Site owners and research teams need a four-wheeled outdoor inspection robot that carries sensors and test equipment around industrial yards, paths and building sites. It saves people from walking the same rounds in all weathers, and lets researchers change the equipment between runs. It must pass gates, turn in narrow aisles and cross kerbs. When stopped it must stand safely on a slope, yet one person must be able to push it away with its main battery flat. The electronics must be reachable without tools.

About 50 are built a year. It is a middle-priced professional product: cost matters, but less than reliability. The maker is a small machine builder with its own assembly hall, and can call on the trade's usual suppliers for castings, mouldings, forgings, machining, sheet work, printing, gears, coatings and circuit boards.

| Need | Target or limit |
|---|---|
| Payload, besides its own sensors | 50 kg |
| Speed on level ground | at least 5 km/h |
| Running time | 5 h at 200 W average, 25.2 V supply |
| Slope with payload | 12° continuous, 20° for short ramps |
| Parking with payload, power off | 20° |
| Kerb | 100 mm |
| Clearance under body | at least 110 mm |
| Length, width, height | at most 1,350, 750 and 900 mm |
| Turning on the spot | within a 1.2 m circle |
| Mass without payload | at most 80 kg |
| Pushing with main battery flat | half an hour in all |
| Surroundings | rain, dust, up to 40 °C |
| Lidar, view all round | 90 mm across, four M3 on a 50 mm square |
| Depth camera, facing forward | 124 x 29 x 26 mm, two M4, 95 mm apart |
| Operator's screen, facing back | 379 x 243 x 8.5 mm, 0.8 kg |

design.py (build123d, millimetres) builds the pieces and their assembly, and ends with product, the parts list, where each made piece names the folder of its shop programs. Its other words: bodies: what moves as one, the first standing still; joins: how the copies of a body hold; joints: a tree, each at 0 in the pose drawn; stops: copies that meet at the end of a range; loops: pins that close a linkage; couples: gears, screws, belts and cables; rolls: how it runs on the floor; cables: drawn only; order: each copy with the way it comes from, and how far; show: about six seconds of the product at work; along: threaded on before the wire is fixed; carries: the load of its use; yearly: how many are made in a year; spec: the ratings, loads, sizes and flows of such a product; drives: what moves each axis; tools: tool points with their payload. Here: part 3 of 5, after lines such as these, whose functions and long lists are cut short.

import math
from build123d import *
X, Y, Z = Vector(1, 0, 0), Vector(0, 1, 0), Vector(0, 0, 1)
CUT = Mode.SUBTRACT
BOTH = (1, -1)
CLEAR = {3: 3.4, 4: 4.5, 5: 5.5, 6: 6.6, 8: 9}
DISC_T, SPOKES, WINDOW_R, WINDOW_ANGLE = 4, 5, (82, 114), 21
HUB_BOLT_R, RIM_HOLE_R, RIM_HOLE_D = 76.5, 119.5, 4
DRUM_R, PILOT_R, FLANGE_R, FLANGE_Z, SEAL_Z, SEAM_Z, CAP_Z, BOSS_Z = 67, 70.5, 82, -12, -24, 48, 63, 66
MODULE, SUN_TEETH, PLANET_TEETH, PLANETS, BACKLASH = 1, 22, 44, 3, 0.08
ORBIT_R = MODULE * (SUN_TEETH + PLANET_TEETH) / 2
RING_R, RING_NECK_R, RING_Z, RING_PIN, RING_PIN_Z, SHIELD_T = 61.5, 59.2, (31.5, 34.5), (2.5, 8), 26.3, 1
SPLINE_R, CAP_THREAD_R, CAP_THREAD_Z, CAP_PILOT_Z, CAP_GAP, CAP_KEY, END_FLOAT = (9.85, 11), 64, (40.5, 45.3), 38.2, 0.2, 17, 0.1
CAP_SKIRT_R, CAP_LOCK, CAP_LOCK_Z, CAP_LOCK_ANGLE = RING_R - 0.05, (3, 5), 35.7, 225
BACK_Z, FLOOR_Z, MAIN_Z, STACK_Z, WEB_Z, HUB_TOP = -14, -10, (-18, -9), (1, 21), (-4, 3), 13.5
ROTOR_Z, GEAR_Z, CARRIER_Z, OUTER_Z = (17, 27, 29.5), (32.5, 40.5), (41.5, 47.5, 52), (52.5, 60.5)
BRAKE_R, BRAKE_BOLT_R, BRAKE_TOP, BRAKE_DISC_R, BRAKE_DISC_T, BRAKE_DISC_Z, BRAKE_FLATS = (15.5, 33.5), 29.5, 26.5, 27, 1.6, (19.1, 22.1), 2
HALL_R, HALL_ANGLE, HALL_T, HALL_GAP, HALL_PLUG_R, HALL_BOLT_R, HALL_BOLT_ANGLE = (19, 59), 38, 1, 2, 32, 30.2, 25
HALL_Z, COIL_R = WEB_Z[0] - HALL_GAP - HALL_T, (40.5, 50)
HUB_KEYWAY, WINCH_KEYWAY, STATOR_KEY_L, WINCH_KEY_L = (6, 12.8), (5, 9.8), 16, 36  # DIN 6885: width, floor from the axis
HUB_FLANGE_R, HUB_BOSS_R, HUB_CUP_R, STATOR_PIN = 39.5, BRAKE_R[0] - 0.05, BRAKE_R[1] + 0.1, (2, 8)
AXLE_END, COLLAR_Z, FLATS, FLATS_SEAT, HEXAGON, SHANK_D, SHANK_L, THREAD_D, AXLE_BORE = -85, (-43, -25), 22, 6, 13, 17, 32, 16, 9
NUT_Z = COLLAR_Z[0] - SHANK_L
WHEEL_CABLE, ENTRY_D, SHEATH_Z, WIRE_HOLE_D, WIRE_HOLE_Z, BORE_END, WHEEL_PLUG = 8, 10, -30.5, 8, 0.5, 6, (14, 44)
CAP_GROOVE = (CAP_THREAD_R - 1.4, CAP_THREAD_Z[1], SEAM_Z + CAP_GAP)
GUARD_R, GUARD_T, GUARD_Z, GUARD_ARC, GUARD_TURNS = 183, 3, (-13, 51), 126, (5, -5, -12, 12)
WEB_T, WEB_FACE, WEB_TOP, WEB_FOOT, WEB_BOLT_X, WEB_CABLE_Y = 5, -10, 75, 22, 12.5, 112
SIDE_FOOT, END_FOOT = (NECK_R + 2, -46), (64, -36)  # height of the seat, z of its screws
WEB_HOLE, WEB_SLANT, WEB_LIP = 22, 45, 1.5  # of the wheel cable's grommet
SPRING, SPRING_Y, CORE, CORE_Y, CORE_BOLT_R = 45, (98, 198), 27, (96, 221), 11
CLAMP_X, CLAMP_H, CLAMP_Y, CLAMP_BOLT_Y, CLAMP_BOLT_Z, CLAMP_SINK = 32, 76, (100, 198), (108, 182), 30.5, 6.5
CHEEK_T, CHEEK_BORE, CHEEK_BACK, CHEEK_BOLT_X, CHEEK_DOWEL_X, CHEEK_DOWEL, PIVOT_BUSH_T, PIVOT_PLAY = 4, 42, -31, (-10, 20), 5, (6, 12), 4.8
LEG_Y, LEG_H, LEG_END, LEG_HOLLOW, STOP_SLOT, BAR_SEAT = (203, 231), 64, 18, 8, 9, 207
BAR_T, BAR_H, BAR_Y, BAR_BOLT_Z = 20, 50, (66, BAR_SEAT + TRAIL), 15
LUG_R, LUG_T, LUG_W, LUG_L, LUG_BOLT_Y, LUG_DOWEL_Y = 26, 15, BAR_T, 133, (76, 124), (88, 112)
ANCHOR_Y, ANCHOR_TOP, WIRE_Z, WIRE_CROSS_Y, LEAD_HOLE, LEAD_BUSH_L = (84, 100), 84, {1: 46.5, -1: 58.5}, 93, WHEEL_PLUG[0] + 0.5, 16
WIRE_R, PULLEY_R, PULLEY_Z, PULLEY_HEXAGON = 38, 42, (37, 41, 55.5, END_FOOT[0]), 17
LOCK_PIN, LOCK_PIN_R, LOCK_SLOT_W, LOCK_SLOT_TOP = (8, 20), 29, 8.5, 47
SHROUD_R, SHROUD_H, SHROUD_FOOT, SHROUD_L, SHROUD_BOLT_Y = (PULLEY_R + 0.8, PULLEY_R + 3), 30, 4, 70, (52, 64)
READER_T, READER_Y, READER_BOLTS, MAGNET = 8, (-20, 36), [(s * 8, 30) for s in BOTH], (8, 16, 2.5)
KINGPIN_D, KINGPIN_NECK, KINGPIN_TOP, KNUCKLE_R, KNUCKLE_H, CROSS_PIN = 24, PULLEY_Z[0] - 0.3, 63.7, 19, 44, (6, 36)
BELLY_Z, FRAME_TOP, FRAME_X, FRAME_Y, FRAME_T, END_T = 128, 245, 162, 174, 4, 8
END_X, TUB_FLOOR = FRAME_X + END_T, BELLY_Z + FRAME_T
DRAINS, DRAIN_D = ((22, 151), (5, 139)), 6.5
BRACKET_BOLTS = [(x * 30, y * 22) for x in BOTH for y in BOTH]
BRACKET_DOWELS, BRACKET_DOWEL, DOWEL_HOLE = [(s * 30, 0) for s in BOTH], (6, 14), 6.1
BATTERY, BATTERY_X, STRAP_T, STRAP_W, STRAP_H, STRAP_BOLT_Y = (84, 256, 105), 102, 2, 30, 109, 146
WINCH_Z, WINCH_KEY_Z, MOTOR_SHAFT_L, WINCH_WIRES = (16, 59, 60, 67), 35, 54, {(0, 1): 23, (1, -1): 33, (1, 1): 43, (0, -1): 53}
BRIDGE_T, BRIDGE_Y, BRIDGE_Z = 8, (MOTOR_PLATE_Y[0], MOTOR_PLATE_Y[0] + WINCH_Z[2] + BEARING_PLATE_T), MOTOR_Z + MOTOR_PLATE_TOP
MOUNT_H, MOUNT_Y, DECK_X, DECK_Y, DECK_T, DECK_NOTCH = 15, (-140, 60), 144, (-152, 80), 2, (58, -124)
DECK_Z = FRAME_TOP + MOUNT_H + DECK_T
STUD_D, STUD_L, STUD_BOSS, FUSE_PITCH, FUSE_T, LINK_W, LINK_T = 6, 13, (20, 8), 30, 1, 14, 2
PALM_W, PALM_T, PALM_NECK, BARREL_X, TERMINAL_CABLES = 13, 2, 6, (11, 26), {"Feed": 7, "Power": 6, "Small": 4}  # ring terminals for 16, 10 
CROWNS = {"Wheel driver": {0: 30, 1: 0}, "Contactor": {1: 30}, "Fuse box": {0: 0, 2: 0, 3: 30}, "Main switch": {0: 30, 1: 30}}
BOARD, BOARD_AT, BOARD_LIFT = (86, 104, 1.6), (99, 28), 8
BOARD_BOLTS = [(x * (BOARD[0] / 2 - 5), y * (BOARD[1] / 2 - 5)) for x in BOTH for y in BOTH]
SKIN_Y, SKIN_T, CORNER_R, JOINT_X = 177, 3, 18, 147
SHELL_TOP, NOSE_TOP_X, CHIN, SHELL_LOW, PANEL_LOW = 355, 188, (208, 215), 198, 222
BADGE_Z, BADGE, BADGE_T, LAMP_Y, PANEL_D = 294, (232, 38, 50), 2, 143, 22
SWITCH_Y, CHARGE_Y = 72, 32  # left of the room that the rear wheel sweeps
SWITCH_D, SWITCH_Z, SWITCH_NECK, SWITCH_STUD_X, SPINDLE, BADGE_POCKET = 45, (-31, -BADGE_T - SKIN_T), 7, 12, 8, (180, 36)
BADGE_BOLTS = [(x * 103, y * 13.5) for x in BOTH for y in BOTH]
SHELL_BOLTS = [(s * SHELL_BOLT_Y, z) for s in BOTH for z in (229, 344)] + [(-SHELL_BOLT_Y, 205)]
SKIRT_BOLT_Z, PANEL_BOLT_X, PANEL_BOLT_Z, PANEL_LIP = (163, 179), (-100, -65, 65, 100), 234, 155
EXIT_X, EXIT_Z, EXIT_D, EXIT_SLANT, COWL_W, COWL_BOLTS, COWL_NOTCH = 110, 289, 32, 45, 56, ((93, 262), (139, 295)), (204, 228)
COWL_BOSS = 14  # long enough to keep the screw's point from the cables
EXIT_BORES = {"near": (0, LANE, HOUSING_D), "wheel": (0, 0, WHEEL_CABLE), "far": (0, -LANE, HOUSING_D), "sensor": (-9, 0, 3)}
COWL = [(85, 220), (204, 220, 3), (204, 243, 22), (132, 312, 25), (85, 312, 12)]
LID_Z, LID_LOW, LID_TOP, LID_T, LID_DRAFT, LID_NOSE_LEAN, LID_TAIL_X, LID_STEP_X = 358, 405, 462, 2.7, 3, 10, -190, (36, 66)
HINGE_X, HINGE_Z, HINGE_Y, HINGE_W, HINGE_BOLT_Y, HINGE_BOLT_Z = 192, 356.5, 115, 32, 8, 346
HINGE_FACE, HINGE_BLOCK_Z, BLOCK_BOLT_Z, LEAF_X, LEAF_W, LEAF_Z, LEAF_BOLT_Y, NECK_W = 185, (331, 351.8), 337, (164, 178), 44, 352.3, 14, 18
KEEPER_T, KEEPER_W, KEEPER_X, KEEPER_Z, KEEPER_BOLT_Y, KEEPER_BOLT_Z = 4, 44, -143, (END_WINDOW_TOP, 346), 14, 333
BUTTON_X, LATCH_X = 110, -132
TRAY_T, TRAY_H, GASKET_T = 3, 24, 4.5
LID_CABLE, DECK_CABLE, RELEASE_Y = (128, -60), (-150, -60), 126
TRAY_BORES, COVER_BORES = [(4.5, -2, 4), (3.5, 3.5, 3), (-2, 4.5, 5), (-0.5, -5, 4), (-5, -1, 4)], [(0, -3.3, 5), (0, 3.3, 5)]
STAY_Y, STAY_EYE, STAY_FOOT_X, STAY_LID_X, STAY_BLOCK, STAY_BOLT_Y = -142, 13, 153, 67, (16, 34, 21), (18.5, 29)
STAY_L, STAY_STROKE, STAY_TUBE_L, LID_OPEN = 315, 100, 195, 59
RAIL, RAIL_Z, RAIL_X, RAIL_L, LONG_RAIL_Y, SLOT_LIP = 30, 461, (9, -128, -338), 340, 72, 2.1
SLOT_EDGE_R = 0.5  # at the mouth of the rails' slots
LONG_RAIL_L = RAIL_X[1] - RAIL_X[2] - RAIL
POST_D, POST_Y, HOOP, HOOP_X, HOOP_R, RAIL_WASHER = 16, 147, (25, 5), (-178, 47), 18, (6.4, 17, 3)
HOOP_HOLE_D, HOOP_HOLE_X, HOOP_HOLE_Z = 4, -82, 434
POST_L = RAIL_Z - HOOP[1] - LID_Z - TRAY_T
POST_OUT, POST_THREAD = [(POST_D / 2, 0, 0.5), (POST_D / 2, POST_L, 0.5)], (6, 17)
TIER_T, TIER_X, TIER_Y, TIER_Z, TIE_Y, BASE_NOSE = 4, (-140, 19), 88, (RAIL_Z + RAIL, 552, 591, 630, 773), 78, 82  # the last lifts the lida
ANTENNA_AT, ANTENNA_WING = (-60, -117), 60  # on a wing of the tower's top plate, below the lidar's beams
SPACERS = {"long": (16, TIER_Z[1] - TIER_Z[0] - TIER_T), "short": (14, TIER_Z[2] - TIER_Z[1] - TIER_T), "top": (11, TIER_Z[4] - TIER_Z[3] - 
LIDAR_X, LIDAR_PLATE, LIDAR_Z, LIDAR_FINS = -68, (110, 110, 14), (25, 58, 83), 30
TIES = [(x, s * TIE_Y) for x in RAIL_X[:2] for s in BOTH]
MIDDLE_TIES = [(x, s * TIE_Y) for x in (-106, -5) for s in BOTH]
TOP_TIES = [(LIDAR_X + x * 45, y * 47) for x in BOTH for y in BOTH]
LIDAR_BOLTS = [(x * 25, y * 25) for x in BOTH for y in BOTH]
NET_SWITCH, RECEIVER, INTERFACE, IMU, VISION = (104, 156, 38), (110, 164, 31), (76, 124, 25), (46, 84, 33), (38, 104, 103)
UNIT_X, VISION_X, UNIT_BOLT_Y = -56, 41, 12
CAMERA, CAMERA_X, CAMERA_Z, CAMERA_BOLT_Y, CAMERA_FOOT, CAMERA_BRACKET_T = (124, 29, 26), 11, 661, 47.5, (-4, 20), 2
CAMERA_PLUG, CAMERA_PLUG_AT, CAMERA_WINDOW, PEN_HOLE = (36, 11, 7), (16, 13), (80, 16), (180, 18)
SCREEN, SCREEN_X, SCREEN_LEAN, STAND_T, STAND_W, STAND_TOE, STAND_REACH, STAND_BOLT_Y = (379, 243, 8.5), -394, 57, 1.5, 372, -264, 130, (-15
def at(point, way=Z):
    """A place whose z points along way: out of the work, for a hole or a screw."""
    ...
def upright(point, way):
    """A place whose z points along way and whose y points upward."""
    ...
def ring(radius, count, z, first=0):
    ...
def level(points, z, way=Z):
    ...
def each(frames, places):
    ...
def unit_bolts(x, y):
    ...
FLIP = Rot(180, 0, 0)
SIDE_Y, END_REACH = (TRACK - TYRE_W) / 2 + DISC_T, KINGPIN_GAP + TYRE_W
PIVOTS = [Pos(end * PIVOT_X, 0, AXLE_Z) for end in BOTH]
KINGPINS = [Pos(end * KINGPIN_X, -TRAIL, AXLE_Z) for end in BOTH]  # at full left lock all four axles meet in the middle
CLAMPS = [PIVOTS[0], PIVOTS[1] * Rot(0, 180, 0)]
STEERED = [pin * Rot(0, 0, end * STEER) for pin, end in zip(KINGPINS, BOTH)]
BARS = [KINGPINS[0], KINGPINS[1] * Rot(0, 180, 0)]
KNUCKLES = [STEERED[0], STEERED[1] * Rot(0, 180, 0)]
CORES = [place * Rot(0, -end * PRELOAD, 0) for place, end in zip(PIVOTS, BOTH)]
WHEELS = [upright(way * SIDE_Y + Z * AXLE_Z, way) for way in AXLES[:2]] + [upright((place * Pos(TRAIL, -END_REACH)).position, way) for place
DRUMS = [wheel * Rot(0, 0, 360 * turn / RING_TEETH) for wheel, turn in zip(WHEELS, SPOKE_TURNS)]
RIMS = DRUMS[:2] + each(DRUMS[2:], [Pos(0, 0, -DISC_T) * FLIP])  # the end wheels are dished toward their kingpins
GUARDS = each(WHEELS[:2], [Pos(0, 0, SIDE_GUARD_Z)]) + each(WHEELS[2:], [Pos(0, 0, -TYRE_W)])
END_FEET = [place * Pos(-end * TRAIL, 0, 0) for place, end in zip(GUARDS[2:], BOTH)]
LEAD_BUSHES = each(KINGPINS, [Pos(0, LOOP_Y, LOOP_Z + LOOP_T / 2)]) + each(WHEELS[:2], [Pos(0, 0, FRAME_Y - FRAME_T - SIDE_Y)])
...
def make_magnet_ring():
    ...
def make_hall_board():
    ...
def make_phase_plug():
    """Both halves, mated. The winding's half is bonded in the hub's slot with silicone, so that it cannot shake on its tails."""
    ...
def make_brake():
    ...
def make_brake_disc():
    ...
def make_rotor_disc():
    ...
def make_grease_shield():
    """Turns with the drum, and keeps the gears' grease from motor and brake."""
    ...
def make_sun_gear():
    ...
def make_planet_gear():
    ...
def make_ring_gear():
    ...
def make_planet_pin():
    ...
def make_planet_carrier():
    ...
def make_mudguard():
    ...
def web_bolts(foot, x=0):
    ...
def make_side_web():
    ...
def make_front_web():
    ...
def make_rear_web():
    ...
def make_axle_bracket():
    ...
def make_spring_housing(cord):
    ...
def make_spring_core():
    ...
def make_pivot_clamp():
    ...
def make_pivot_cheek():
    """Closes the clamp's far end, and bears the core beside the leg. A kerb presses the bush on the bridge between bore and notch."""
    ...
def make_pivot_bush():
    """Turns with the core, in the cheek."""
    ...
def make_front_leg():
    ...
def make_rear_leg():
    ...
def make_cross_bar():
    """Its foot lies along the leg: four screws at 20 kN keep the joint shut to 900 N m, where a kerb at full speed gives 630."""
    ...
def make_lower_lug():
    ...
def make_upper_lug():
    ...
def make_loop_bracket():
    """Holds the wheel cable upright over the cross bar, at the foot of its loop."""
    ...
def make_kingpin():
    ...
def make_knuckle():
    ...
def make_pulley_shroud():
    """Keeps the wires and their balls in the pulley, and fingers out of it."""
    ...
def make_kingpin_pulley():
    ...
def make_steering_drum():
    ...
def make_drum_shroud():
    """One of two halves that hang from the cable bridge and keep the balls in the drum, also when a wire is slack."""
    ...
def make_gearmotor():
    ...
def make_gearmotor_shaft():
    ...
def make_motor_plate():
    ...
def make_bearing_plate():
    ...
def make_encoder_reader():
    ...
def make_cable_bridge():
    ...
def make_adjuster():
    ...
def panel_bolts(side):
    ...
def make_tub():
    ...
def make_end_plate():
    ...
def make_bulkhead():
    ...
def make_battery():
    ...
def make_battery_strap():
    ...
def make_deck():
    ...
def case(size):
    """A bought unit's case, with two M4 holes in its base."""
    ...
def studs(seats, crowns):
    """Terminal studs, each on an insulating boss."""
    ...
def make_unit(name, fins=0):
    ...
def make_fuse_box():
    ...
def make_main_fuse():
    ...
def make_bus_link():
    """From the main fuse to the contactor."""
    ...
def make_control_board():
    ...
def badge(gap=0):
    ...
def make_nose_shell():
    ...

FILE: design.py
def make_tail_shell():
    with BuildPart() as shell:
        mirror(make_nose_shell(), Plane.YZ)
        drill(PANEL_D + 0.3, SERVICE, BADGE_T + SKIN_T + 1)
        pocket(oblong(SWITCH_D + 1, BADGE_POCKET[1], 6), [SERVICE[0] * Pos(0, 0, SWITCH_Z[1])], 6)  # holds the main switch by its flats
    return shell.part


def make_badge_plate():
    with BuildPart() as plate:
        prism(badge(), (-BADGE_T, 0))
        drill(3.2, level(BADGE_BOLTS, 0), BADGE_T)
    return plate.part


def make_service_plate():
    with BuildPart() as plate:
        add(make_badge_plate())
        drill(PANEL_D + 0.3, [Pos(-y, 0, 0) for y in (SWITCH_Y, CHARGE_Y)], BADGE_T)
    return plate.part


def side_panel(side):
    prism(folded([(side * SKIN_Y, PANEL_LOW), (side * SKIN_Y, SHELL_TOP), (side * PANEL_LIP, SHELL_TOP)][::side], SKIN_T, SKIN_T), span(2 * JOINT_X - 0.6), "x")
    drill(CLEAR[4], panel_bolts(side), SKIN_T)


def make_seam_strip():
    with BuildPart() as strip:  # laps the joint of panel and shell from inside
        block(span(16), span(2), (FRAME_TOP + 0.5, SHELL_TOP - 2 * SKIN_T))
    return strip.part


def make_right_panel():
    with BuildPart() as panel:
        side_panel(-1)
    return panel.part


EXITS = [upright((end * EXIT_X, SKIN_Y, EXIT_Z), Y) * Rot(0, 0, 90 - 90 * end) for end in BOTH]
COWL_SCREWS = [at((end * x, FRAME_Y, z), -Y) for end in BOTH for x, z in COWL_BOLTS]


def make_left_panel():
    with BuildPart() as panel:
        side_panel(1)
        drill(EXIT_D, EXITS, SKIN_T)
        drill(3.2, COWL_SCREWS, SKIN_T)
    return panel.part


def make_front_cowl():
    with BuildPart() as cowl:
        prism(outline(COWL), (SKIN_Y, SKIN_Y + COWL_W), "y")
        room = outline([(88, 210), (201, 210), (201, 241.7, 19), (130.8, 309, 22), (88, 309, 9)])
        prism(room, (SKIN_Y, SKIN_Y + COWL_W - SKIN_T), "y", CUT)
        tube((0, 5.5), (-SKIN_T - COWL_BOSS, -SKIN_T), COWL_SCREWS[:2])
        drill(2.3, COWL_SCREWS[:2], SKIN_T + COWL_BOSS)
        pocket(oblong(15, 7, 1), [upright((COWL[1][0], *COWL_NOTCH), X)], SKIN_T + 1)
        drill(9, panel_bolts(1)[-1:], 0, COWL_W)  # way for the panel's screw
    return cowl.part


def make_rear_cowl():
    with BuildPart() as cowl:
        mirror(make_front_cowl(), Plane.YZ)
    return cowl.part


def make_lamp():
    with BuildPart() as lamp:
        turned([(PANEL_D / 2, -14), (PANEL_D / 2, 0), (14.5, 0), (14.5, 1.5, 0.5), (12.5, 1.5), (12.5, 0.5), (10, 0.5), (5, -4)])
        tube((0, 1.6), (-4, -1.5), ring(3, 3, 0))  # diodes in the reflector
    return lamp.part


def make_lens():
    with BuildPart() as lens:
        turned([(12.5, 0.5), (12.5, 1.6), (9, 2.6), (4, 3.2)])
    return lens.part


def make_main_switch():
    """Goes in from behind, and is held by a nut on its neck."""
    with BuildPart() as switch:
        turned([(SWITCH_D / 2, SWITCH_Z[0], 1), (SWITCH_D / 2, SWITCH_Z[1]), (PANEL_D / 2, SWITCH_Z[1]), (PANEL_D / 2, SWITCH_NECK, 0.8)])
        for s in BOTH:
            block(span(SWITCH_D), (s * (BADGE_POCKET[1] / 2 - 0.3), s * SWITCH_D), (SWITCH_Z[1] - 7, SWITCH_Z[1]), CUT)
        block(span(SPINDLE), span(SPINDLE), (SWITCH_NECK, SWITCH_NECK + SPINDLE))
        studs(SWITCH_STUDS, CROWNS["Main switch"])
        block(span(2), span(32), (SWITCH_Z[0] - STUD_BOSS[1] - STUD_L, SWITCH_Z[0]))  # barrier between the live and the switched stud
    return switch.part


def make_switch_knob():
    with BuildPart() as knob:
        turned([(12, 0.5), (12, 4, 1)])
        block(span(12), span(30), (0.5, 12), radius=4)
        block(span(SPINDLE - 0.05), span(SPINDLE - 0.05), (0, SPINDLE), CUT)
    return knob.part

def make_charge_socket():
    with BuildPart() as socket:
        turned([(PANEL_D / 2, -26), (PANEL_D / 2, 0), (15, 0), (15, 2, 0.5), (12, 2), (12, 7, 0.5)])
        drill(2.5, ring(4, 3, 7), 14)  # sunk female contacts
    return socket.part


def make_socket_cap():
    with BuildPart() as cap:
        turned([(14.5, 2), (14.5, 9, 1)], [(11.55, 2), (11.55, 7), (0, 7), (0, 9)])
        block(span(8), (-19, -13), (6, 8), radius=2)
    return cap.part


# ---- Lid
def lid_body(wall, below=0):
    """The lid's outer body, or the room inside it, carried on below its rim."""
    low, step = LID_Z - below, math.atan2(LID_TOP - LID_LOW, LID_STEP_X[1] - LID_STEP_X[0])
    face = lambda foot, lean, z: foot - wall / math.cos(math.radians(lean)) - (z - LID_Z) * math.tan(math.radians(lean))
    top, deck, shift = LID_TOP - wall, LID_LOW - wall, wall * math.tan(step / 2)
    with BuildPart() as body:
        prism(outline([(face(NOSE_TOP_X, LID_NOSE_LEAN, low), low), (face(NOSE_TOP_X, LID_NOSE_LEAN, top), top, CORNER_R + 1 - wall),
                       (LID_STEP_X[1] + shift, top, CORNER_R + 4 - wall), (LID_STEP_X[0] + shift, deck, 30 + wall),
                       (-face(-LID_TAIL_X, LID_DRAFT, deck), deck, CORNER_R - 2 - wall), (-face(-LID_TAIL_X, LID_DRAFT, low), low)]), span(400), "y")
        prism(outline([(s * face(SKIN_Y, LID_DRAFT, z), z) for s in BOTH for z in (low, LID_TOP + 10)[::s]]), span(500), "x", Mode.INTERSECT)
        fillet([edge for edge in body.edges() if abs(edge.center().Y) > 100 and edge.center().Z > low + 1], CORNER_R - 3 - wall)
    return body.part


def make_lid_cover():
    outer, room = lid_body(0), lid_body(LID_T, 1)
    with BuildPart() as cover:
        add(outer)
        add(room, mode=CUT)
        drill(CLEAR[3], LID_BOLTS, 2 * LID_T, 1)
        drill(PANEL_D + 0.3, [Pos(BUTTON_X, y, LID_TOP) for y in (0, RELEASE_Y)], 2 * LID_T)  # IEC 60947-5-1 holes
        drill(25, [Pos(LATCH_X, 0, LID_LOW)], 2 * LID_T)
        drill(20, level(POSTS + [DECK_CABLE], LID_LOW), 2 * LID_T)
    return cover.part


def make_lid_tray():
    inner = lambda foot, lean, z: (foot - LID_T / math.cos(math.radians(lean)) - z * math.tan(math.radians(lean)), LID_Z + z)
    flank = [inner(SKIN_Y, LID_DRAFT, z) for z in (0, TRAY_H)]
    top = LID_Z + TRAY_T
    with BuildPart() as tray:
        prism(folded([(-y, z) for y, z in flank[::-1]] + flank, TRAY_T, TRAY_T), (-172, 168), "x")
        prism(folded([(0, LID_Z)] + [inner(NOSE_TOP_X, LID_NOSE_LEAN, z) for z in (0, TRAY_H)], TRAY_T, TRAY_T), span(304), "y")
        drill(3, each(LID_BOLTS, [Pos(0, 0, -LID_T)]), TRAY_T + 1, 1)
        drill(CLEAR[6], level(POSTS, top), TRAY_T)
        drill(CLEAR[4], level(TRAY_BOLTS, top), TRAY_T)
        drill(CLEAR[5], each(HINGES, HINGE_TOP_BOLTS) + STAY_BOLTS[2:], TRAY_T)
        drill(PANEL_D + 0.3, [Pos(LATCH_X, 0, top)], TRAY_T)
        drill(20, [Pos(*LID_CABLE, top)], TRAY_T)
    return tray.part


def make_lid_gasket():
    with BuildPart() as gasket:
        block(span(2 * JOINT_X + 24), span(2 * PANEL_LIP + 24), (0, GASKET_T), radius=12)
        block(span(2 * JOINT_X + 4), span(2 * PANEL_LIP + 4), (0, GASKET_T), CUT, 4)
    return gasket.part


def hinge_eye(ys):
    tube((0, 3.5), ys, [at((HINGE_X, 0, HINGE_Z), Y)])


def make_hinge_base():
    with BuildPart() as base:
        block((END_X, HINGE_FACE), span(HINGE_W), HINGE_BLOCK_Z)
        for s in BOTH:
            cheek = sorted((s * (NECK_W / 2 + 0.1), s * HINGE_W / 2))
            block((LEAF_X[1] + 0.5, HINGE_X), cheek, (HINGE_BLOCK_Z[1], LID_Z - 0.5))
            hinge_eye(cheek)
        tube((0, 1.95), span(HINGE_W), [at((HINGE_X, 0, HINGE_Z), Y)])
        drill(3, HINGE_FRONT_BOLTS, 12)
        drill(5, HINGE_BACK_BOLTS, END_T + 11)
    return base.part


def make_hinge_leaf():
    with BuildPart() as leaf:
        block(LEAF_X, span(LEAF_W), (LEAF_Z, LID_Z))
        block((LEAF_X[1], HINGE_X), span(NECK_W), (LEAF_Z, LID_Z - 0.4))
        hinge_eye(span(NECK_W))
        drill(4, [at((HINGE_X, NECK_W / 2, HINGE_Z), Y)], NECK_W)
        drill(5, HINGE_TOP_BOLTS, 12)
    return leaf.part


def make_hinge_cap():
    with BuildPart() as cap:  # a blister of the cover that the forming tool can't release, so it is glued on
        prism(outline([(0, 0), (23, 0), (23, 1), (0, 5, 2)]), span(HINGE_W + 2), "x")
    return cap.part


def make_latch_body():
    with BuildPart() as body:
        turned([(PANEL_D / 2, LID_Z - 5.5), (PANEL_D / 2, LID_Z + TRAY_T), (12.3, LID_Z + TRAY_T), (12.3, LID_LOW), (16, LID_LOW), (16, LID_LOW + 3, 0.5)],
               [(5.05, LID_Z - 5.5), (5.05, LID_LOW + 3)])
    return body.part


CAM_Z = (KEEPER_Z[1] - 4, KEEPER_Z[1])


def make_latch_handle():
    with BuildPart() as handle:
        turned([(5, CAM_Z[1]), (5, LID_LOW + 3.1), (11, LID_LOW + 3.1), (9, LID_LOW + 12)])
        prism(outline([(-34, LID_LOW + 9, 2), (34, LID_LOW + 9, 2), (30, LID_LOW + 21, 6), (-30, LID_LOW + 21, 6)]), span(16), "y")
        block(span(7), span(7), CAM_Z)
        drill(4, [at((0, 0, CAM_Z[0]), -Z)], 10)
    return handle.part


def make_latch_cam():
    with BuildPart() as cam:
        block((-21, 9), span(18), CAM_Z, radius=6)
        for s in BOTH:  # ramps that draw the lid down
            prism(outline([(s * 3, CAM_Z[1]), (s * 9, CAM_Z[1]), (s * 9, CAM_Z[1] - 2)]), (-21, -8), "x", CUT)
        block(span(7), span(7), CAM_Z, CUT)
    return cam.part


def make_latch_keeper():
    with BuildPart() as keeper:
        prism(folded([(KEEPER_X, KEEPER_Z[1] + KEEPER_T), (-FRAME_X, KEEPER_Z[1] + KEEPER_T), (-FRAME_X, KEEPER_Z[0])], KEEPER_T, KEEPER_T), span(KEEPER_W), "y")
        drill(5, KEEPER_BOLTS, END_T + KEEPER_T)
    return keeper.part


def make_stay_block():
    with BuildPart() as part:
        block(span(STAY_BLOCK[0]), (0, STAY_BLOCK[1]), (0, STAY_BLOCK[2]), radius=2)
        tap(5, [at((0, y, 0), -Z) for y in STAY_BOLT_Y], 15)
        tap(6, [at((0, 0, STAY_EYE), -Y)], 11)
    return part.part


def stay_eye(way):
    prism(outline([(-8, -8 * way, 7.9), (8, -8 * way, 7.9), (8, 20 * way), (-8, 20 * way)]), span(10), "x")
    drill(8.1, [at((5, 0, 0), X)], 10)


def make_stay_tube():
    with BuildPart() as body:
        stay_eye(1)
        turned([(9, 20, 1), (9, STAY_TUBE_L, 2)])
        turned([(8, 26), (8, STAY_TUBE_L - 20), (4.05, STAY_TUBE_L - 20), (4.05, STAY_TUBE_L)], mode=CUT)
    return body.part


def make_stay_rod():
    piston = STAY_TUBE_L - 20 - STAY_L
    with BuildPart() as rod:
        stay_eye(-1)
        turned([(7.95, piston - 14), (7.95, piston), (4, piston), (4, -20)])
    return rod.part


def make_stop_body():
    with BuildPart() as body:
        turned([(PANEL_D / 2, -13), (PANEL_D / 2, 0), (14.75, 0), (14.75, 11, 1)])
    return body.part


def make_stop_head():
    with BuildPart() as head:
        revolve(Plane.XZ * outline([(0, 11), (9, 11), (9, 16), (15, 16), (17, 35, 3), (0, 35)]), Axis.Z)
    return head.part


def make_stop_contacts():
    with BuildPart() as contacts:
        block(span(29.5), span(29.5), (-19, -13), radius=2)
        for s in BOTH:
            block(span(9.7, 5 * s), span(38), (-47, -19))
    return contacts.part


def make_release_button():
    with BuildPart() as button:
        turned([(PANEL_D / 2, -30), (PANEL_D / 2, 0), (12.5, 0), (12.5, 2, 1), (9, 2), (9, 1)])
    return button.part


# ---- Payload
def rail_section():
    """30 x 30 profile, slot 8."""
    half = [(RAIL / 2 + 1, 4), (RAIL / 2 - SLOT_LIP, 4), (RAIL / 2 - SLOT_LIP, 8.25), (10, 8.25), (6, 4.25)]
    slot = outline(half + [(x, -y) for x, y in half[::-1]])
    with BuildSketch() as section:
        RectangleRounded(RAIL, RAIL, 2)
        Circle(3.4, mode=CUT)
        with PolarLocations(0, 4):
            add(slot, mode=CUT)
        mouths = [corner for corner in section.vertices() if abs(Vector(corner).length - math.hypot(RAIL / 2, half[0][1])) < 0.01]
        fillet(mouths, SLOT_EDGE_R)
        with GridLocations(23.2, 23.2, 2, 2):
            Circle(1.7, mode=CUT)
    return section.sketch


def make_cross_rail():
    with BuildPart() as rail:
        prism(rail_section(), span(RAIL_L), "y")
        drill(CLEAR[6], [Pos(0, s * POST_Y, RAIL / 2) for s in BOTH], RAIL)
        drill(CLEAR[8], [at((RAIL / 2, s * LONG_RAIL_Y, 0), X) for s in BOTH], RAIL)
    return rail.part


def make_long_rail():
    with BuildPart() as rail:
        prism(rail_section(), span(LONG_RAIL_L), "x")
        drill(8, [at((s * LONG_RAIL_L / 2, 0, 0), X * s) for s in BOTH], 18)
    return rail.part


def make_post():
    with BuildPart() as post:
        turned(POST_OUT)
        tap(POST_THREAD[0], [Pos(0, 0, POST_L), FLIP], POST_THREAD[1])
    return post.part


def make_hoop():
    with BuildPart() as hoop:
        prism(folded([(HOOP_X[1], RAIL_Z), (HOOP_X[0], RAIL_Z), (HOOP_X[0], LID_LOW + 0.5)], HOOP[1], HOOP_R), span(HOOP[0]), "y")
        drill(CLEAR[6], [Pos(x, 0, RAIL_Z) for x in RAIL_X[:2]], HOOP[1])
        drill(HOOP_HOLE_D, [Pos(HOOP_HOLE_X, 0, RAIL_Z), at((HOOP_X[0], 0, HOOP_HOLE_Z), -X)], HOOP[1])
    return hoop.part


def make_tower_base():
    with BuildPart() as plate:
        side = [(TIER_X[0], TIER_Y, 8), (TIER_X[1], TIER_Y, 8), (BASE_NOSE, 40, 8)]
        prism(outline(side + [(x, -y, r) for x, y, r in side[::-1]]), (0, TIER_T))
        drill(CLEAR[5], level(TIES, TIER_T), TIER_T)
        drill(CLEAR[4], level(unit_bolts(UNIT_X, 0) + unit_bolts(VISION_X, 0), TIER_T), TIER_T)
        tier_windows(44)
    return plate.part


def tier_windows(width):
    pocket(oblong(70, width, 10), [Pos(UNIT_X - 8, s * (TIE_Y - 6 - width / 2), TIER_T) for s in BOTH], TIER_T)


def make_tower_shelf():
    with BuildPart() as plate:
        block(TIER_X, span(2 * TIER_Y), (0, TIER_T), radius=8)
        drill(CLEAR[5], level(TIES, TIER_T), TIER_T)
        drill(4, level(MIDDLE_TIES, TIER_T), TIER_T)
        drill(CLEAR[4], level(unit_bolts(UNIT_X, 0), TIER_T), TIER_T)
        tier_windows(44)
    return plate.part


CAMERA_FEET = [(CAMERA_FOOT[0], s * CAMERA_FOOT[1]) for s in BOTH]
CAMERA_BOLTS = [at((CAMERA_X - CAMERA_BRACKET_T, s * CAMERA_BOLT_Y, CAMERA_Z), -X) for s in BOTH]


def make_tower_top():
    with BuildPart() as plate:
        block((TIER_X[0] + 6, CAMERA_X + 2), span(2 * TIER_Y), (0, TIER_T), radius=8)
        block(span(ANTENNA_WING, ANTENNA_AT[0]), (ANTENNA_AT[1] - ANTENNA_WING / 2, 12 - TIER_Y), (0, TIER_T), radius=8)
        drill(CLEAR[5], level(TOP_TIES, TIER_T), TIER_T)
        drill(CLEAR[4], level(MIDDLE_TIES + unit_bolts(UNIT_X, 0), TIER_T), TIER_T)
        drill(4, level(CAMERA_FEET, TIER_T), TIER_T)
        tier_windows(28)
    return plate.part


def spacer_outlines(kind):
    d, length = SPACERS[kind]
    return [(d / 2, z, 0.5) for z in (0, length)], [(CLEAR[5] / 2, z) for z in (0, length)]


def make_long_spacer():
    with BuildPart() as spacer:
        turned(*spacer_outlines("long"))
    return spacer.part


def make_short_spacer():
    with BuildPart() as spacer:
        turned(*spacer_outlines("short"))
    return spacer.part


def make_top_spacer():
    with BuildPart() as spacer:
        turned(spacer_outlines("top")[0])
        tap(5, [Pos(0, 0, SPACERS["top"][1]), FLIP], 13)  # too long for a screw right through
    return spacer.part


def make_lidar_plate():
    high = LIDAR_PLATE[2]
    with BuildPart() as plate:
        block(span(LIDAR_PLATE[0], LIDAR_X), span(LIDAR_PLATE[1]), (0, high), radius=3)
        drill(CLEAR[5], level(TOP_TIES, high), high)
        drill(CLEAR[3], each([Pos(LIDAR_X, 0, 0)], level(LIDAR_BOLTS, high)), high)
    return plate.part


def make_lidar_base():
    with BuildPart() as base:
        turned([(45, 0), (44, 12), (39.5, LIDAR_Z[0])])
        pad(oblong(14, 3.6), ring(45, LIDAR_FINS, 3, 180 / LIDAR_FINS), LIDAR_Z[0] - 5, CUT)
        turned([(8, 36), (8, 62), (6.5, 62), (6, 86)], places=[at((0, 0, 13), -X)])  # plug
        drill(3, level(LIDAR_BOLTS, 0, -Z), 8)
    return base.part


def make_lidar_window():
    with BuildPart() as window:
        tube((37, 39), LIDAR_Z[:2])
    return window.part


def make_lidar_rotor():
    with BuildPart() as rotor:
        tube((0, 36.9), (LIDAR_Z[0] + 0.1, LIDAR_Z[1] - 0.1))
        drill(20, [at((37, s * 12, sum(LIDAR_Z[:2]) / 2), X) for s in BOTH], 12)
    return rotor.part


def make_lidar_cap():
    with BuildPart() as cap:
        turned([(43, LIDAR_Z[1], 1), (43, LIDAR_Z[2], 1.5)])
        pad(oblong(18, 4.4), ring(37, LIDAR_FINS, LIDAR_Z[1] + 6), 25, CUT)
    return cap.part


def make_antenna():
    with BuildPart() as dome:
        revolve(Plane.XZ * outline([(0, 0), (26, 0), (25, 35, 17), (0, 35)]), Axis.Z)
    return dome.part


def make_camera():
    with BuildPart() as camera:
        prism(oblong(*CAMERA[:2], CAMERA[1] / 2), (0, CAMERA[2]))
        fillet(camera.edges().group_by(Axis.Z)[0], 5)
        pocket(oblong(CAMERA[0] - 6, CAMERA[1] - 6, CAMERA[1] / 2 - 3), [Pos(0, 0, CAMERA[2])], 2)
        drill(4, [at((s * CAMERA_BOLT_Y, 0, 0), -Z) for s in BOTH], 8)
        pocket(oblong(8.3, 2.5, 1.25), [CAMERA_PORT], 6.5)  # USB-C
    return camera.part


def make_camera_plug():
    with BuildPart() as plug:
        prism(oblong(*CAMERA_PLUG[:2], 3), (0, CAMERA_PLUG[2]))
        fillet(plug.edges().group_by(Axis.Z)[-1], 2)
        prism(oblong(8.34, 2.54, 1.27), (-6.5, 0))
    return plug.part


def make_camera_face():
    with BuildPart() as face:
        pad(oblong(CAMERA[0] - 6, CAMERA[1] - 6, CAMERA[1] / 2 - 3), [Pos(0, 0, CAMERA[2])], -2)
        drill(13, [Pos(x, 0, CAMERA[2]) for x in (-CAMERA_BOLT_Y, -10, 13, CAMERA_BOLT_Y)], 2)
    return face.part


def make_camera_bracket():
    foot = TIER_Z[3] + TIER_T
    with BuildPart() as bracket:
        prism(folded([(CAMERA_FOOT[0] - 8, foot), (CAMERA_X, foot), (CAMERA_X, CAMERA_Z + 10)], CAMERA_BRACKET_T, CAMERA_BRACKET_T), span(2 * CAMERA_BOLT_Y + 15), "y")
        drill(CLEAR[4], CAMERA_BOLTS + level(CAMERA_FEET, foot + CAMERA_BRACKET_T), CAMERA_BRACKET_T)
        pocket(oblong(*CAMERA_WINDOW, 3), [upright((CAMERA_X, 0, foot + 8.5 + CAMERA_WINDOW[1] / 2), X)], CAMERA_BRACKET_T)
    return bracket.part


def flank(size, x, z):
    """A place on a unit's right-hand face."""
    return upright((x, -size[1] / 2, z), -Y)


def make_network_switch():
    with BuildPart() as unit:
        case(NET_SWITCH)
        pocket(oblong(3, 12), [flank(NET_SWITCH, -32 + 7 * k, 28) for k in range(8)], 2)
        pocket(oblong(12, 10), [flank(NET_SWITCH, -36 + 18 * k, 11) for k in range(5)], 8)
    return unit.part


def make_receiver():
    jacks = [flank(RECEIVER, x, 16) for x in (-42, 22, 44)]
    with BuildPart() as unit:
        case(RECEIVER)
        pad(hexagon(9), jacks, 2)
        tube((2, 3.2), (2, 8), jacks)
    return unit.part


def make_interface_box():
    with BuildPart() as unit:
        case(INTERFACE)
        pocket(oblong(14, 11), [flank(INTERFACE, 18, 12)], 8)
    return unit.part


def make_inertial_unit():
    with BuildPart() as unit:
        case(IMU)
        tube((1.5, 4), (0, 10), [at((-IMU[0] / 2, -34, 20), -X)])
    return unit.part


def make_vision_computer():
    fan = upright((BASE_NOSE - VISION_X, 0, 44), X)
    with BuildPart() as unit:
        case(VISION)
        pad(oblong(62, 64, 2), [fan], VISION[0] / 2 + VISION_X - BASE_NOSE)
        pocket(sector((16, 25), 16), each([fan], ring(0, 9, 0)), 8)
        tube((2, 2.8), (-1.5, 0), each([fan], ring(36, 4, 0, 45)), CUT)  # the fan's sunk screws
        pocket(hexagon(2), each([fan], ring(36, 4, 0, 45)), 1.5)
        pocket(oblong(3, 19), [upright((VISION[0] / 2, 5.5 * k, 88), X) for k in range(-5, 6)], 12)  # fins over the fan
        block((-8, 14), (0, 44), (VISION[2], VISION[2] + 5), radius=1)  # cover of the pin header
        pocket(oblong(3, 92), [upright((VISION[0] / 2, s * y, VISION[2] / 2), X) for s in BOTH for y in (35, 40.5, 46)], 12)
        pocket(oblong(8, 15), [flank(VISION, -9, 20 + 21 * k) for k in range(4)], 8)
    return unit.part


def make_screen():
    with BuildPart() as screen:
        block(span(SCREEN[0]), (0, SCREEN[1]), (0, SCREEN[2]), radius=6)
        pocket(oblong(346, 196), [Pos(0, SCREEN[1] / 2 + 6, SCREEN[2])], 0.8)
        pad(oblong(SCREEN[0] - 8, SCREEN[1] - 8, 4) - oblong(SCREEN[0] - 10, SCREEN[1] - 10, 3), [Pos(0, SCREEN[1] / 2, 0)], 0.6, CUT)
        drill(8, [Pos(*PEN_HOLE, SCREEN[2])], SCREEN[2])
    return screen.part


def make_screen_stand():
    ridge, tip = ((SCREEN_PLACE * Pos(0, up, 0)).position for up in (STAND_REACH, STAND_REACH - 18))
    with BuildPart() as stand:
        prism(folded([(SCREEN_X - 8, TIER_Z[0]), (STAND_TOE, TIER_Z[0]), (ridge.X, ridge.Z), (tip.X, tip.Z)], STAND_T, STAND_T), span(STAND_W), "y")
        drill(CLEAR[5], level(STAND_BOLTS, TIER_Z[0] + STAND_T), STAND_T)
    return stand.part


# ---- Screws: name, standard and size, places
# The screws of this list that go into metal without a lock nut are set with medium thread locker.
TIER_TOP = [z + TIER_T for z in TIER_Z]
SCREWS = {
    "Hub screw": ("ISO7380 M5x12", each(DRUMS, ring(HUB_BOLT_R, SPOKES, 0))),
    "Brake screw": ("ISO10642 M3x30", each(WHEELS, BRAKE_BOLTS)),
    "Hall screw": ("ISO7380 M3x8", each(WHEELS, level(HALL_BOLTS, HALL_Z, -Z))),
    "Guard screw": ("ISO7380 M5x16", each(GUARDS[:2], web_bolts(SIDE_FOOT)) + each(END_FEET, web_bolts(END_FOOT))),
    "Bracket screw": ("ISO4762 M8x16", each(WHEELS[:2], level(BRACKET_BOLTS, FRAME_Y - FRAME_T - SIDE_Y, -Z))),
    "Clamp screw": ("ISO4762 M6x55", each(each(CLAMPS, CLAMP_BOLTS), [Pos(0, 0, -CLAMP_SINK)])),
    "Core bolt": ("ISO4762 M8x150", each(CORES, [at((s * CORE_BOLT_R, LEG_Y[1], 0), Y) for s in BOTH])),
    "Cheek screw": ("ISO10642 M4x12", each(CLAMPS, CHEEK_BOLTS)),
    "Bar screw": ("ISO4762 M8x40", each(each(BARS, BAR_BOLTS), [Pos(0, 0, LEG_Y[1] - BAR_SEAT)])),
    "Loop screw": ("ISO7380 M4x12", each(KINGPINS, LOOP_BOLTS)),
    "Lug screw": ("ISO4762 M8x80", each(KINGPINS, [at((0, y, -BAR_H / 2 - LUG_T), -Z) for y in LUG_BOLT_Y])),
    "Motor screw": ("ISO4762 M5x16", each([GEARMOTOR * Pos(0, 0, -5.5)], MOTOR_BOLTS)),
    "Reader screw": ("ISO4762 M3x16", each(KINGPINS, level(READER_BOLTS, -BAR_H / 2 - LUG_T - READER_T, -Z))),
    "Shroud screw": ("ISO7380 M4x12", each(KINGPINS, level(SHROUD_BOLTS, BAR_H / 2 + LUG_T + SHROUD_FOOT))),
    "Foot screw": ("ISO7380 M5x12", level(MOTOR_FEET, BELLY_Z, -Z)),
    "Bridge screw": ("ISO7380 M5x16", level(MOTOR_FEET, BRIDGE_Z + BRIDGE_T)),
    "Drum shroud screw": ("TAPPING 2.9x16", each(KEEPS, KEEP_BOLTS)),
    "Belly screw": ("ISO7380 M6x8", BELLY_SCREWS),
    "Strap screw": ("ISO7380 M4x10", level(STRAP_BOLTS, BELLY_Z, -Z)),
    "Deck screw": ("ISO7380 M4x6", level(MOUNTS, DECK_Z)),
    "Unit screw": ("ISO7380 M4x8", level(DECK_BOLTS, DECK_Z - DECK_T, -Z)),
    "Board screw": ("ISO7380 M3x6", each([CONTROL_BOARD], level(BOARD_BOLTS, BOARD[2]))),
    "Panel screw": ("ISO7380 M4x8", panel_bolts(-1) + panel_bolts(1)),
    "Shell screw": ("ISO7380 M4x10", [at((end * (END_X + SKIN_T), y, z), X * end) for end in BOTH for y, z in SHELL_BOLTS]),
    "Skirt screw": ("ISO7380 M4x10", [at((end * (END_X - END_T / 2), -SKIN_Y, z), -Y) for end in BOTH for z in SKIRT_BOLT_Z]),
    "Badge screw": ("TAPPING 2.9x9.5", each(BADGES, level(BADGE_BOLTS, 0))),
    "Cowl screw": ("TAPPING 2.9x16", COWL_SCREWS),
    "Hinge screw": ("ISO7380 M3x8", each(HINGES, HINGE_FRONT_BOLTS)),
    "Block screw": ("ISO4762 M5x16", each(HINGES, HINGE_BACK_BOLTS)),
    "Leaf screw": ("ISO7380 M5x8", each(HINGES, HINGE_TOP_BOLTS)),
    "Keeper screw": ("ISO7380 M5x12", KEEPER_BOLTS),
    "Cover screw": ("ISO7380 M3x6", LID_BOLTS),
    "Router screw": ("ISO7380 M4x10", level(TRAY_BOLTS[:2], LID_Z, -Z)),
    "Tray screw": ("ISO7380 M4x10", level(TRAY_BOLTS[2:], LID_Z, -Z)),
    "Cam screw": ("ISO7380 M4x8", [at((LATCH_X, 0, CAM_Z[0]), -Z)]),
    "Stay screw": ("ISO7380 M5x16", STAY_BOLTS),
    "Post screw": ("ISO7380 M6x16", level(POSTS, LID_Z, -Z)),
    "Rail screw": ("ISO7380 M6x50", level(POSTS, TIER_Z[0] + RAIL_WASHER[2])),
    "Joint screw": ("ISO4762 M8x45", [at((x + way * RAIL / 2, s * LONG_RAIL_Y, RAIL_Z + RAIL / 2), X * way) for x, way in zip(RAIL_X[1:], BOTH) for s in BOTH]),
    "Tie screw": ("ISO4762 M5x110", level(TIES, TIER_TOP[2])),
    "Middle screw": ("ISO4762 M4x45", level(MIDDLE_TIES, TIER_TOP[3])),
    "Plate screw": ("ISO4762 M5x25", level(TOP_TIES, TIER_Z[4] + LIDAR_PLATE[2])),
    "Top screw": ("ISO4762 M5x12", level(TOP_TIES, TIER_Z[3], -Z)),
    "Shelf screw": ("ISO7380 M4x10", [place for z in TIER_Z[:4] for place in level(unit_bolts(UNIT_X, 0), z, -Z)] + level(unit_bolts(VISION_X, 0), TIER_Z[0], -Z)),
    "Lidar screw": ("ISO4762 M3x20", each([LIDAR], level(LIDAR_BOLTS, -LIDAR_PLATE[2], -Z))),
    "Camera screw": ("ISO7380 M4x8", CAMERA_BOLTS + level(CAMERA_FEET, TIER_TOP[3] + CAMERA_BRACKET_T)),
    "Stand screw": ("ISO7380 M5x8", level(STAND_BOLTS, TIER_Z[0] + STAND_T)),
}


def copies(piece, frames, places=(Location(),)):
    return [place * piece for place in each(frames, places)]


def screws(name):
    return copies(make_screw(SCREWS[name][0]), SCREWS[name][1])


def units(name, fins=0):
    return copies(make_unit(name, fins), [place for copy, (place, _) in UNITS.items() if copy.startswith(name)])


def terminals(kind):
    return copies(make_terminal(TERMINAL_CABLES[kind]), [place for own, place in TERMINALS.values() if own == kind])


def lift(*heights):
    return [Pos(0, 0, z) for z in heights]


if __name__ == "__main__":
    main, outer, rotor, planet, kingpin, winch = map(make_bearing, BEARING_USES.values())
    button, release, latch = Pos(BUTTON_X, 0, LID_TOP), Pos(BUTTON_X, RELEASE_Y, LID_TOP), Pos(LATCH_X, 0, 0)
    packs = [Pos(end * BATTERY_X, 0, TUB_FLOOR) for end in BOTH]
    panel_nuts = each(LAMPS, lift(-SKIN_T)) + [SERVICE[0] * FLIP, SERVICE[1] * Pos(0, 0, -BADGE_T - SKIN_T), latch * Pos(0, 0, LID_Z)] + each([button, release], lift(-LID_T))
    assembly = Compound(children=[
        Location() * make_tub(),  # Tub-1
        *copies(make_end_plate(), [Pos(end * (END_X - END_T / 2), 0, 0) for end in BOTH]),  # End plate
        *copies(make_drain_plug(), [at((end * END_X, y, z), X * end) for end in BOTH for y, z in DRAINS]),  # Drain plug
        *copies(make_bulkhead(), ring(0, 2, 0)),  # Bulkhead
        *copies(make_axle_bracket(), WHEELS[:2]),  # Axle bracket
        *copies(make_ring(0, *BRACKET_DOWEL, 0.6), WHEELS[:2], level(BRACKET_DOWELS, FRAME_Y - FRAME_T - SIDE_Y)),  # Bracket dowel
        *copies(make_tyre(), RIMS),  # Tyre
        *copies(make_rim(), RIMS),  # Rim
        *copies(make_wheel_disc(), RIMS),  # Wheel disc
        *copies(make_drum(), DRUMS),  # Drum
        *copies(make_drum_cap(), DRUMS),  # Drum cap
        *copies(make_set_screw(*CAP_LOCK), DRUMS, [CAP_LOCK_PLACE]),  # Cap set screw
        *copies(make_cap_plug(), DRUMS, lift(BOSS_Z)),  # Cap plug
        *copies(make_o_ring(), DRUMS, lift(sum(CAP_GROOVE[1:]) / 2)),  # O-ring
        *copies(make_lip_seal(), DRUMS, lift(SEAL_Z)),  # Lip seal
        *copies(make_axle(), WHEELS),  # Axle
        *copies(make_axle_seal(), WHEELS[:2], [CABLE_ENTRY]),  # Axle plug
        *copies(make_axle_seal(WHEEL_CABLE), WHEELS[2:], [CABLE_ENTRY]),  # Axle grommet
        *copies(make_wheel_plug(), WHEELS[2:], [CABLE_ENTRY]),  # Wheel plug
        *copies(make_bore_plug(), WHEELS[2:], lift(AXLE_END)),  # Bore plug
        *copies(make_nut(THREAD_D, 24, 8), WHEELS, [Pos(0, 0, NUT_Z) * FLIP]),  # Axle nut

        *copies(main[0], WHEELS, lift(MAIN_Z[0])),  # Main bearing inner
        *copies(main[1], WHEELS, lift(MAIN_Z[0])),  # Main bearing outer
        *copies(outer[0], WHEELS, lift(OUTER_Z[0] + END_FLOAT)),  # Cap bearing inner
        *copies(outer[1], WHEELS, lift(OUTER_Z[0] + END_FLOAT)),  # Cap bearing outer
        *copies(rotor[0], WHEELS, lift(ROTOR_Z[0], sum(ROTOR_Z[:2]) / 2)),  # Rotor bearing inner
        *copies(rotor[1], WHEELS, lift(ROTOR_Z[0], sum(ROTOR_Z[:2]) / 2)),  # Rotor bearing outer
        *copies(planet[0], WHEELS, each(PLANET_PLACES, lift(1))),  # Planet bearing inner
        *copies(planet[1], WHEELS, each(PLANET_PLACES, lift(1))),  # Planet bearing outer
        *copies(make_ring(15.1, 19, 0.5), WHEELS, lift(CARRIER_Z[0] - 0.5)),  # Thrust washer
        *copies(make_key(HUB_KEYWAY[0], STATOR_KEY_L), WHEELS, [STATOR_KEY]),  # Stator key
        *copies(make_spring_pin(*STATOR_PIN), WHEELS, [STATOR_PIN_PLACE]),  # Stator pin
        *copies(make_stator_hub(), WHEELS),  # Stator hub
        *copies(make_circlip(), WHEELS, lift(HUB_TOP)),  # Circlip
        *copies(make_stator(), WHEELS),  # Stator
        *copies(make_winding(), WHEELS),  # Winding
        *copies(make_phase_plug(), WHEELS),  # Phase plug
        *copies(make_ring(3.2, 6, HALL_GAP), WHEELS, level(HALL_BOLTS, HALL_Z + HALL_T)),  # Hall spacer
        *copies(make_hall_board(), WHEELS, lift(HALL_Z)),  # Hall board
        *copies(make_brake(), WHEELS),  # Brake
        *copies(make_brake_disc(), WHEELS, lift(*BRAKE_DISC_Z)),  # Brake disc
        *copies(make_magnet_ring(), WHEELS),  # Magnet ring
        *copies(make_rotor_disc(), WHEELS),  # Rotor disc
        *copies(make_sun_gear(), WHEELS),  # Sun gear
        *copies(make_planet_gear(), WHEELS, PLANET_PLACES),  # Planet gear
        *copies(make_planet_pin(), WHEELS, ring(ORBIT_R, PLANETS, 0)),  # Planet pin
        *copies(make_planet_carrier(), WHEELS),  # Planet carrier
        *copies(make_ring_gear(), DRUMS),  # Ring gear
        *copies(make_spring_pin(*RING_PIN), DRUMS, RING_PINS),  # Ring pin
        *copies(make_grease_shield(), DRUMS, lift(RING_Z[0] - SHIELD_T)),  # Grease shield
        *copies(make_mudguard(), [place * Rot(0, 0, turn) for place, turn in zip(GUARDS, GUARD_TURNS)]),  # Mudguard
        *copies(make_side_web(), GUARDS[:2]),  # Side web
        GUARDS[2] * make_front_web(),  # Front web-1
        GUARDS[3] * make_rear_web(),  # Rear web-1
        *copies(make_grommet(WEB_HOLE, [(-WEB_T / 2, 0, WHEEL_CABLE)], 0.25, WEB_SLANT, WEB_T, WEB_LIP), END_FEET, [Pos(0, WEB_CABLE_Y, WEB_FACE) * Rot(0, 0, 90)]),  # Web grommet
        CLAMPS[0] * make_spring_housing(11),  # Pivot housing-1
        CLAMPS[1] * make_spring_housing(12),  # Rear pivot housing-1
        CORES[0] * make_spring_core(),  # Pivot core-1
        CORES[1] * make_spring_core(),  # Rear pivot core-1
        *copies(make_pivot_clamp(), CLAMPS),  # Pivot clamp
        *copies(make_pivot_cheek(), CLAMPS),  # Pivot cheek
        *copies(make_ring(0, *CHEEK_DOWEL, 0.5), each(CLAMPS, CHEEK_DOWELS), [FLIP]),  # Cheek dowel
        *copies(make_pivot_bush(), CORES, [upright((0, LEG_Y[0], 0), -Y)]),  # Pivot bush
        *copies(make_nut(8, 13, 6.8, 9.2), CORES, [at((s * CORE_BOLT_R, CORE_Y[0], 0), -Y) for s in BOTH]),  # Core nut
        PIVOTS[0] * make_front_leg(),  # Front leg-1
        PIVOTS[1] * make_rear_leg(),  # Rear leg-1
        *copies(make_cross_bar(), BARS),  # Cross bar
        *copies(make_ring(0, 6, 20, 0.5), each(BARS, BAR_DOWELS), lift(-10)),  # Bar dowel
        *copies(make_ring(0, 6, 70, 0.5), KINGPINS, [Pos(0, y, -35) for y in LUG_DOWEL_Y]),  # Lug dowel
        *copies(make_upper_lug(), KINGPINS, lift(BAR_H / 2)),  # Upper lug
        *copies(make_loop_bracket(), KINGPINS),  # Loop bracket
        *copies(make_ring(WHEEL_CABLE, LEAD_HOLE + 0.3, LEAD_BUSH_L, 0.6), LEAD_BUSHES, lift(-LEAD_BUSH_L / 2)),  # Lead bush
        *copies(make_ferrule(), KINGPINS, FERRULES.values()),  # Ferrule
        *copies(make_ring(0, *LOCK_PIN, 0.8), KINGPINS, [Pos(0, LOCK_PIN_R, LOCK_SLOT_TOP - 0.5 - LOCK_PIN[1])]),  # Lock pin
        *copies(make_pulley_shroud(), KINGPINS, lift(BAR_H / 2 + LUG_T)),  # Pulley shroud
        *copies(make_lower_lug(), KINGPINS, [Pos(0, 0, -BAR_H / 2) * Rot(0, 180, 0)]),  # Lower lug
        *copies(kingpin[0], KINGPINS, [Pos(0, 0, BAR_H / 2), Pos(0, 0, -BAR_H / 2) * FLIP]),  # Kingpin bearing inner
        *copies(kingpin[1], KINGPINS, [Pos(0, 0, BAR_H / 2), Pos(0, 0, -BAR_H / 2) * FLIP]),  # Kingpin bearing outer
        *copies(make_kingpin(), STEERED),  # Kingpin
        *copies(make_knuckle(), KNUCKLES),  # Knuckle
        *copies(make_ring(0, *CROSS_PIN, 0.5), STEERED, [at((0, -CROSS_PIN[1] / 2, 0), Y)]),  # Cross pin
        *copies(make_kingpin_pulley(), STEERED),  # Kingpin pulley
        *copies(make_nut(THREAD_D, 24, 8), STEERED, lift(PULLEY_Z[2])),  # Kingpin nut
        *copies(make_nipple(), each(STEERED, PULLEY_NIPPLES) + each([WINCH], WINCH_NIPPLES), lift(WIRE_R - PULLEY_R)),  # Wire nipple
        GEARMOTOR * make_gearmotor(),  # Gearmotor-1
        WINCH * make_gearmotor_shaft(),  # Gearmotor shaft-1
        GEARMOTOR * make_motor_plate(),  # Motor plate-1
        *copies(make_ring(*MAGNET), STEERED, lift(-PULLEY_Z[0] - MAGNET[2])),  # Encoder ring
        *copies(make_encoder_reader(), KINGPINS, lift(-BAR_H / 2 - LUG_T - READER_T)),  # Encoder reader
        WINCH * WINCH_KEY * make_key(WINCH_KEYWAY[0], WINCH_KEY_L),  # Drum key-1
        WINCH * make_steering_drum(),  # Steering drum-1
        GEARMOTOR * Pos(0, 0, WINCH_Z[2]) * winch[0],  # Drum bearing inner-1
        GEARMOTOR * Pos(0, 0, WINCH_Z[2]) * winch[1],  # Drum bearing outer-1
        GEARMOTOR * Pos(0, 0, WINCH_Z[2]) * make_bearing_plate(),  # Bearing plate-1
        Pos(0, 0, BRIDGE_Z) * make_cable_bridge(),  # Cable bridge-1
        *copies(make_drum_shroud(), KEEPS),  # Drum shroud
        *copies(make_adjuster(), [Pos(x, y, BRIDGE_Z + BRIDGE_T) for x, y in ADJUSTERS.values()]),  # Adjuster
        *copies(make_foam_pad(120, 40, 25), [upright((end * FRAME_X, 0, TUB_FLOOR + BATTERY[2] / 2), X * -end) for end in BOTH]),  # Battery pad
        *copies(make_foam_pad(STRAP_W, 200, 6), packs, [Pos(0, 0, STRAP_H) * FLIP]),  # Strap pad
        *copies(make_battery(), packs),  # Battery
        *copies(make_battery_strap(), packs),  # Battery strap
        *copies(make_clinch_nut(4), level(STRAP_BOLTS, TUB_FLOOR + STRAP_T)),  # Clinch nut
        *copies(make_rubber_mount(), level(MOUNTS, FRAME_TOP)),  # Deck mount
        Pos(0, 0, DECK_Z) * make_deck(),  # Deck-1
        *units("Wheel driver", 13),  # Wheel driver
        *units("Steering driver", 5),  # Steering driver
        *units("Navigation computer", 9),  # Navigation computer
        *units("Contactor"),  # Contactor
        UNITS["Fuse box-1"][0] * make_fuse_box(),  # Fuse box-1
        STACKS["fuse in"][0] * make_main_fuse(),  # Main fuse-1
        STACKS["contactor in"][0] * Rot(0, 0, 90) * make_bus_link(),  # Bus link-1
        *terminals("Feed"),  # Feed terminal
        *terminals("Power"),  # Power terminal
        *terminals("Small"),  # Small terminal
        *copies(make_flange_nut(), STUD_NUTS),  # Stud nut
        *units("Converter", 5),  # Converter
        *units("Charge diode", 3),  # Charge diode
        *copies(make_standoff(), [CONTROL_BOARD], level(BOARD_BOLTS, 0)),  # Standoff
        *copies(make_nut(3, 5.5, 2.4, 4), [CONTROL_BOARD], level(BOARD_BOLTS, -BOARD_LIFT - DECK_T, -Z)),  # Standoff nut
        CONTROL_BOARD * make_control_board(),  # Control board-1
        Location() * make_right_panel(),  # Right panel-1
        Location() * make_left_panel(),  # Left panel-1
        *copies(make_grommet(EXIT_D, EXIT_BORES.values(), slant=EXIT_SLANT), EXITS),  # Arm grommet
        Pos(*LID_CABLE, LID_Z + TRAY_T) * make_grommet(20, TRAY_BORES),  # Tray grommet-1
        Pos(*DECK_CABLE, LID_LOW) * make_grommet(20, COVER_BORES),  # Cover grommet-1
        *copies(make_seam_strip(), [Pos(end * JOINT_X, -side * (FRAME_Y - 1), 0) for side in BOTH for end in BOTH]),  # Seam strip
        Location() * make_front_cowl(),  # Front cowl-1
        Location() * make_rear_cowl(),  # Rear cowl-1
        Location() * make_nose_shell(),  # Nose shell-1
        Location() * make_tail_shell(),  # Tail shell-1
        BADGES[0] * make_badge_plate(),  # Badge plate-1
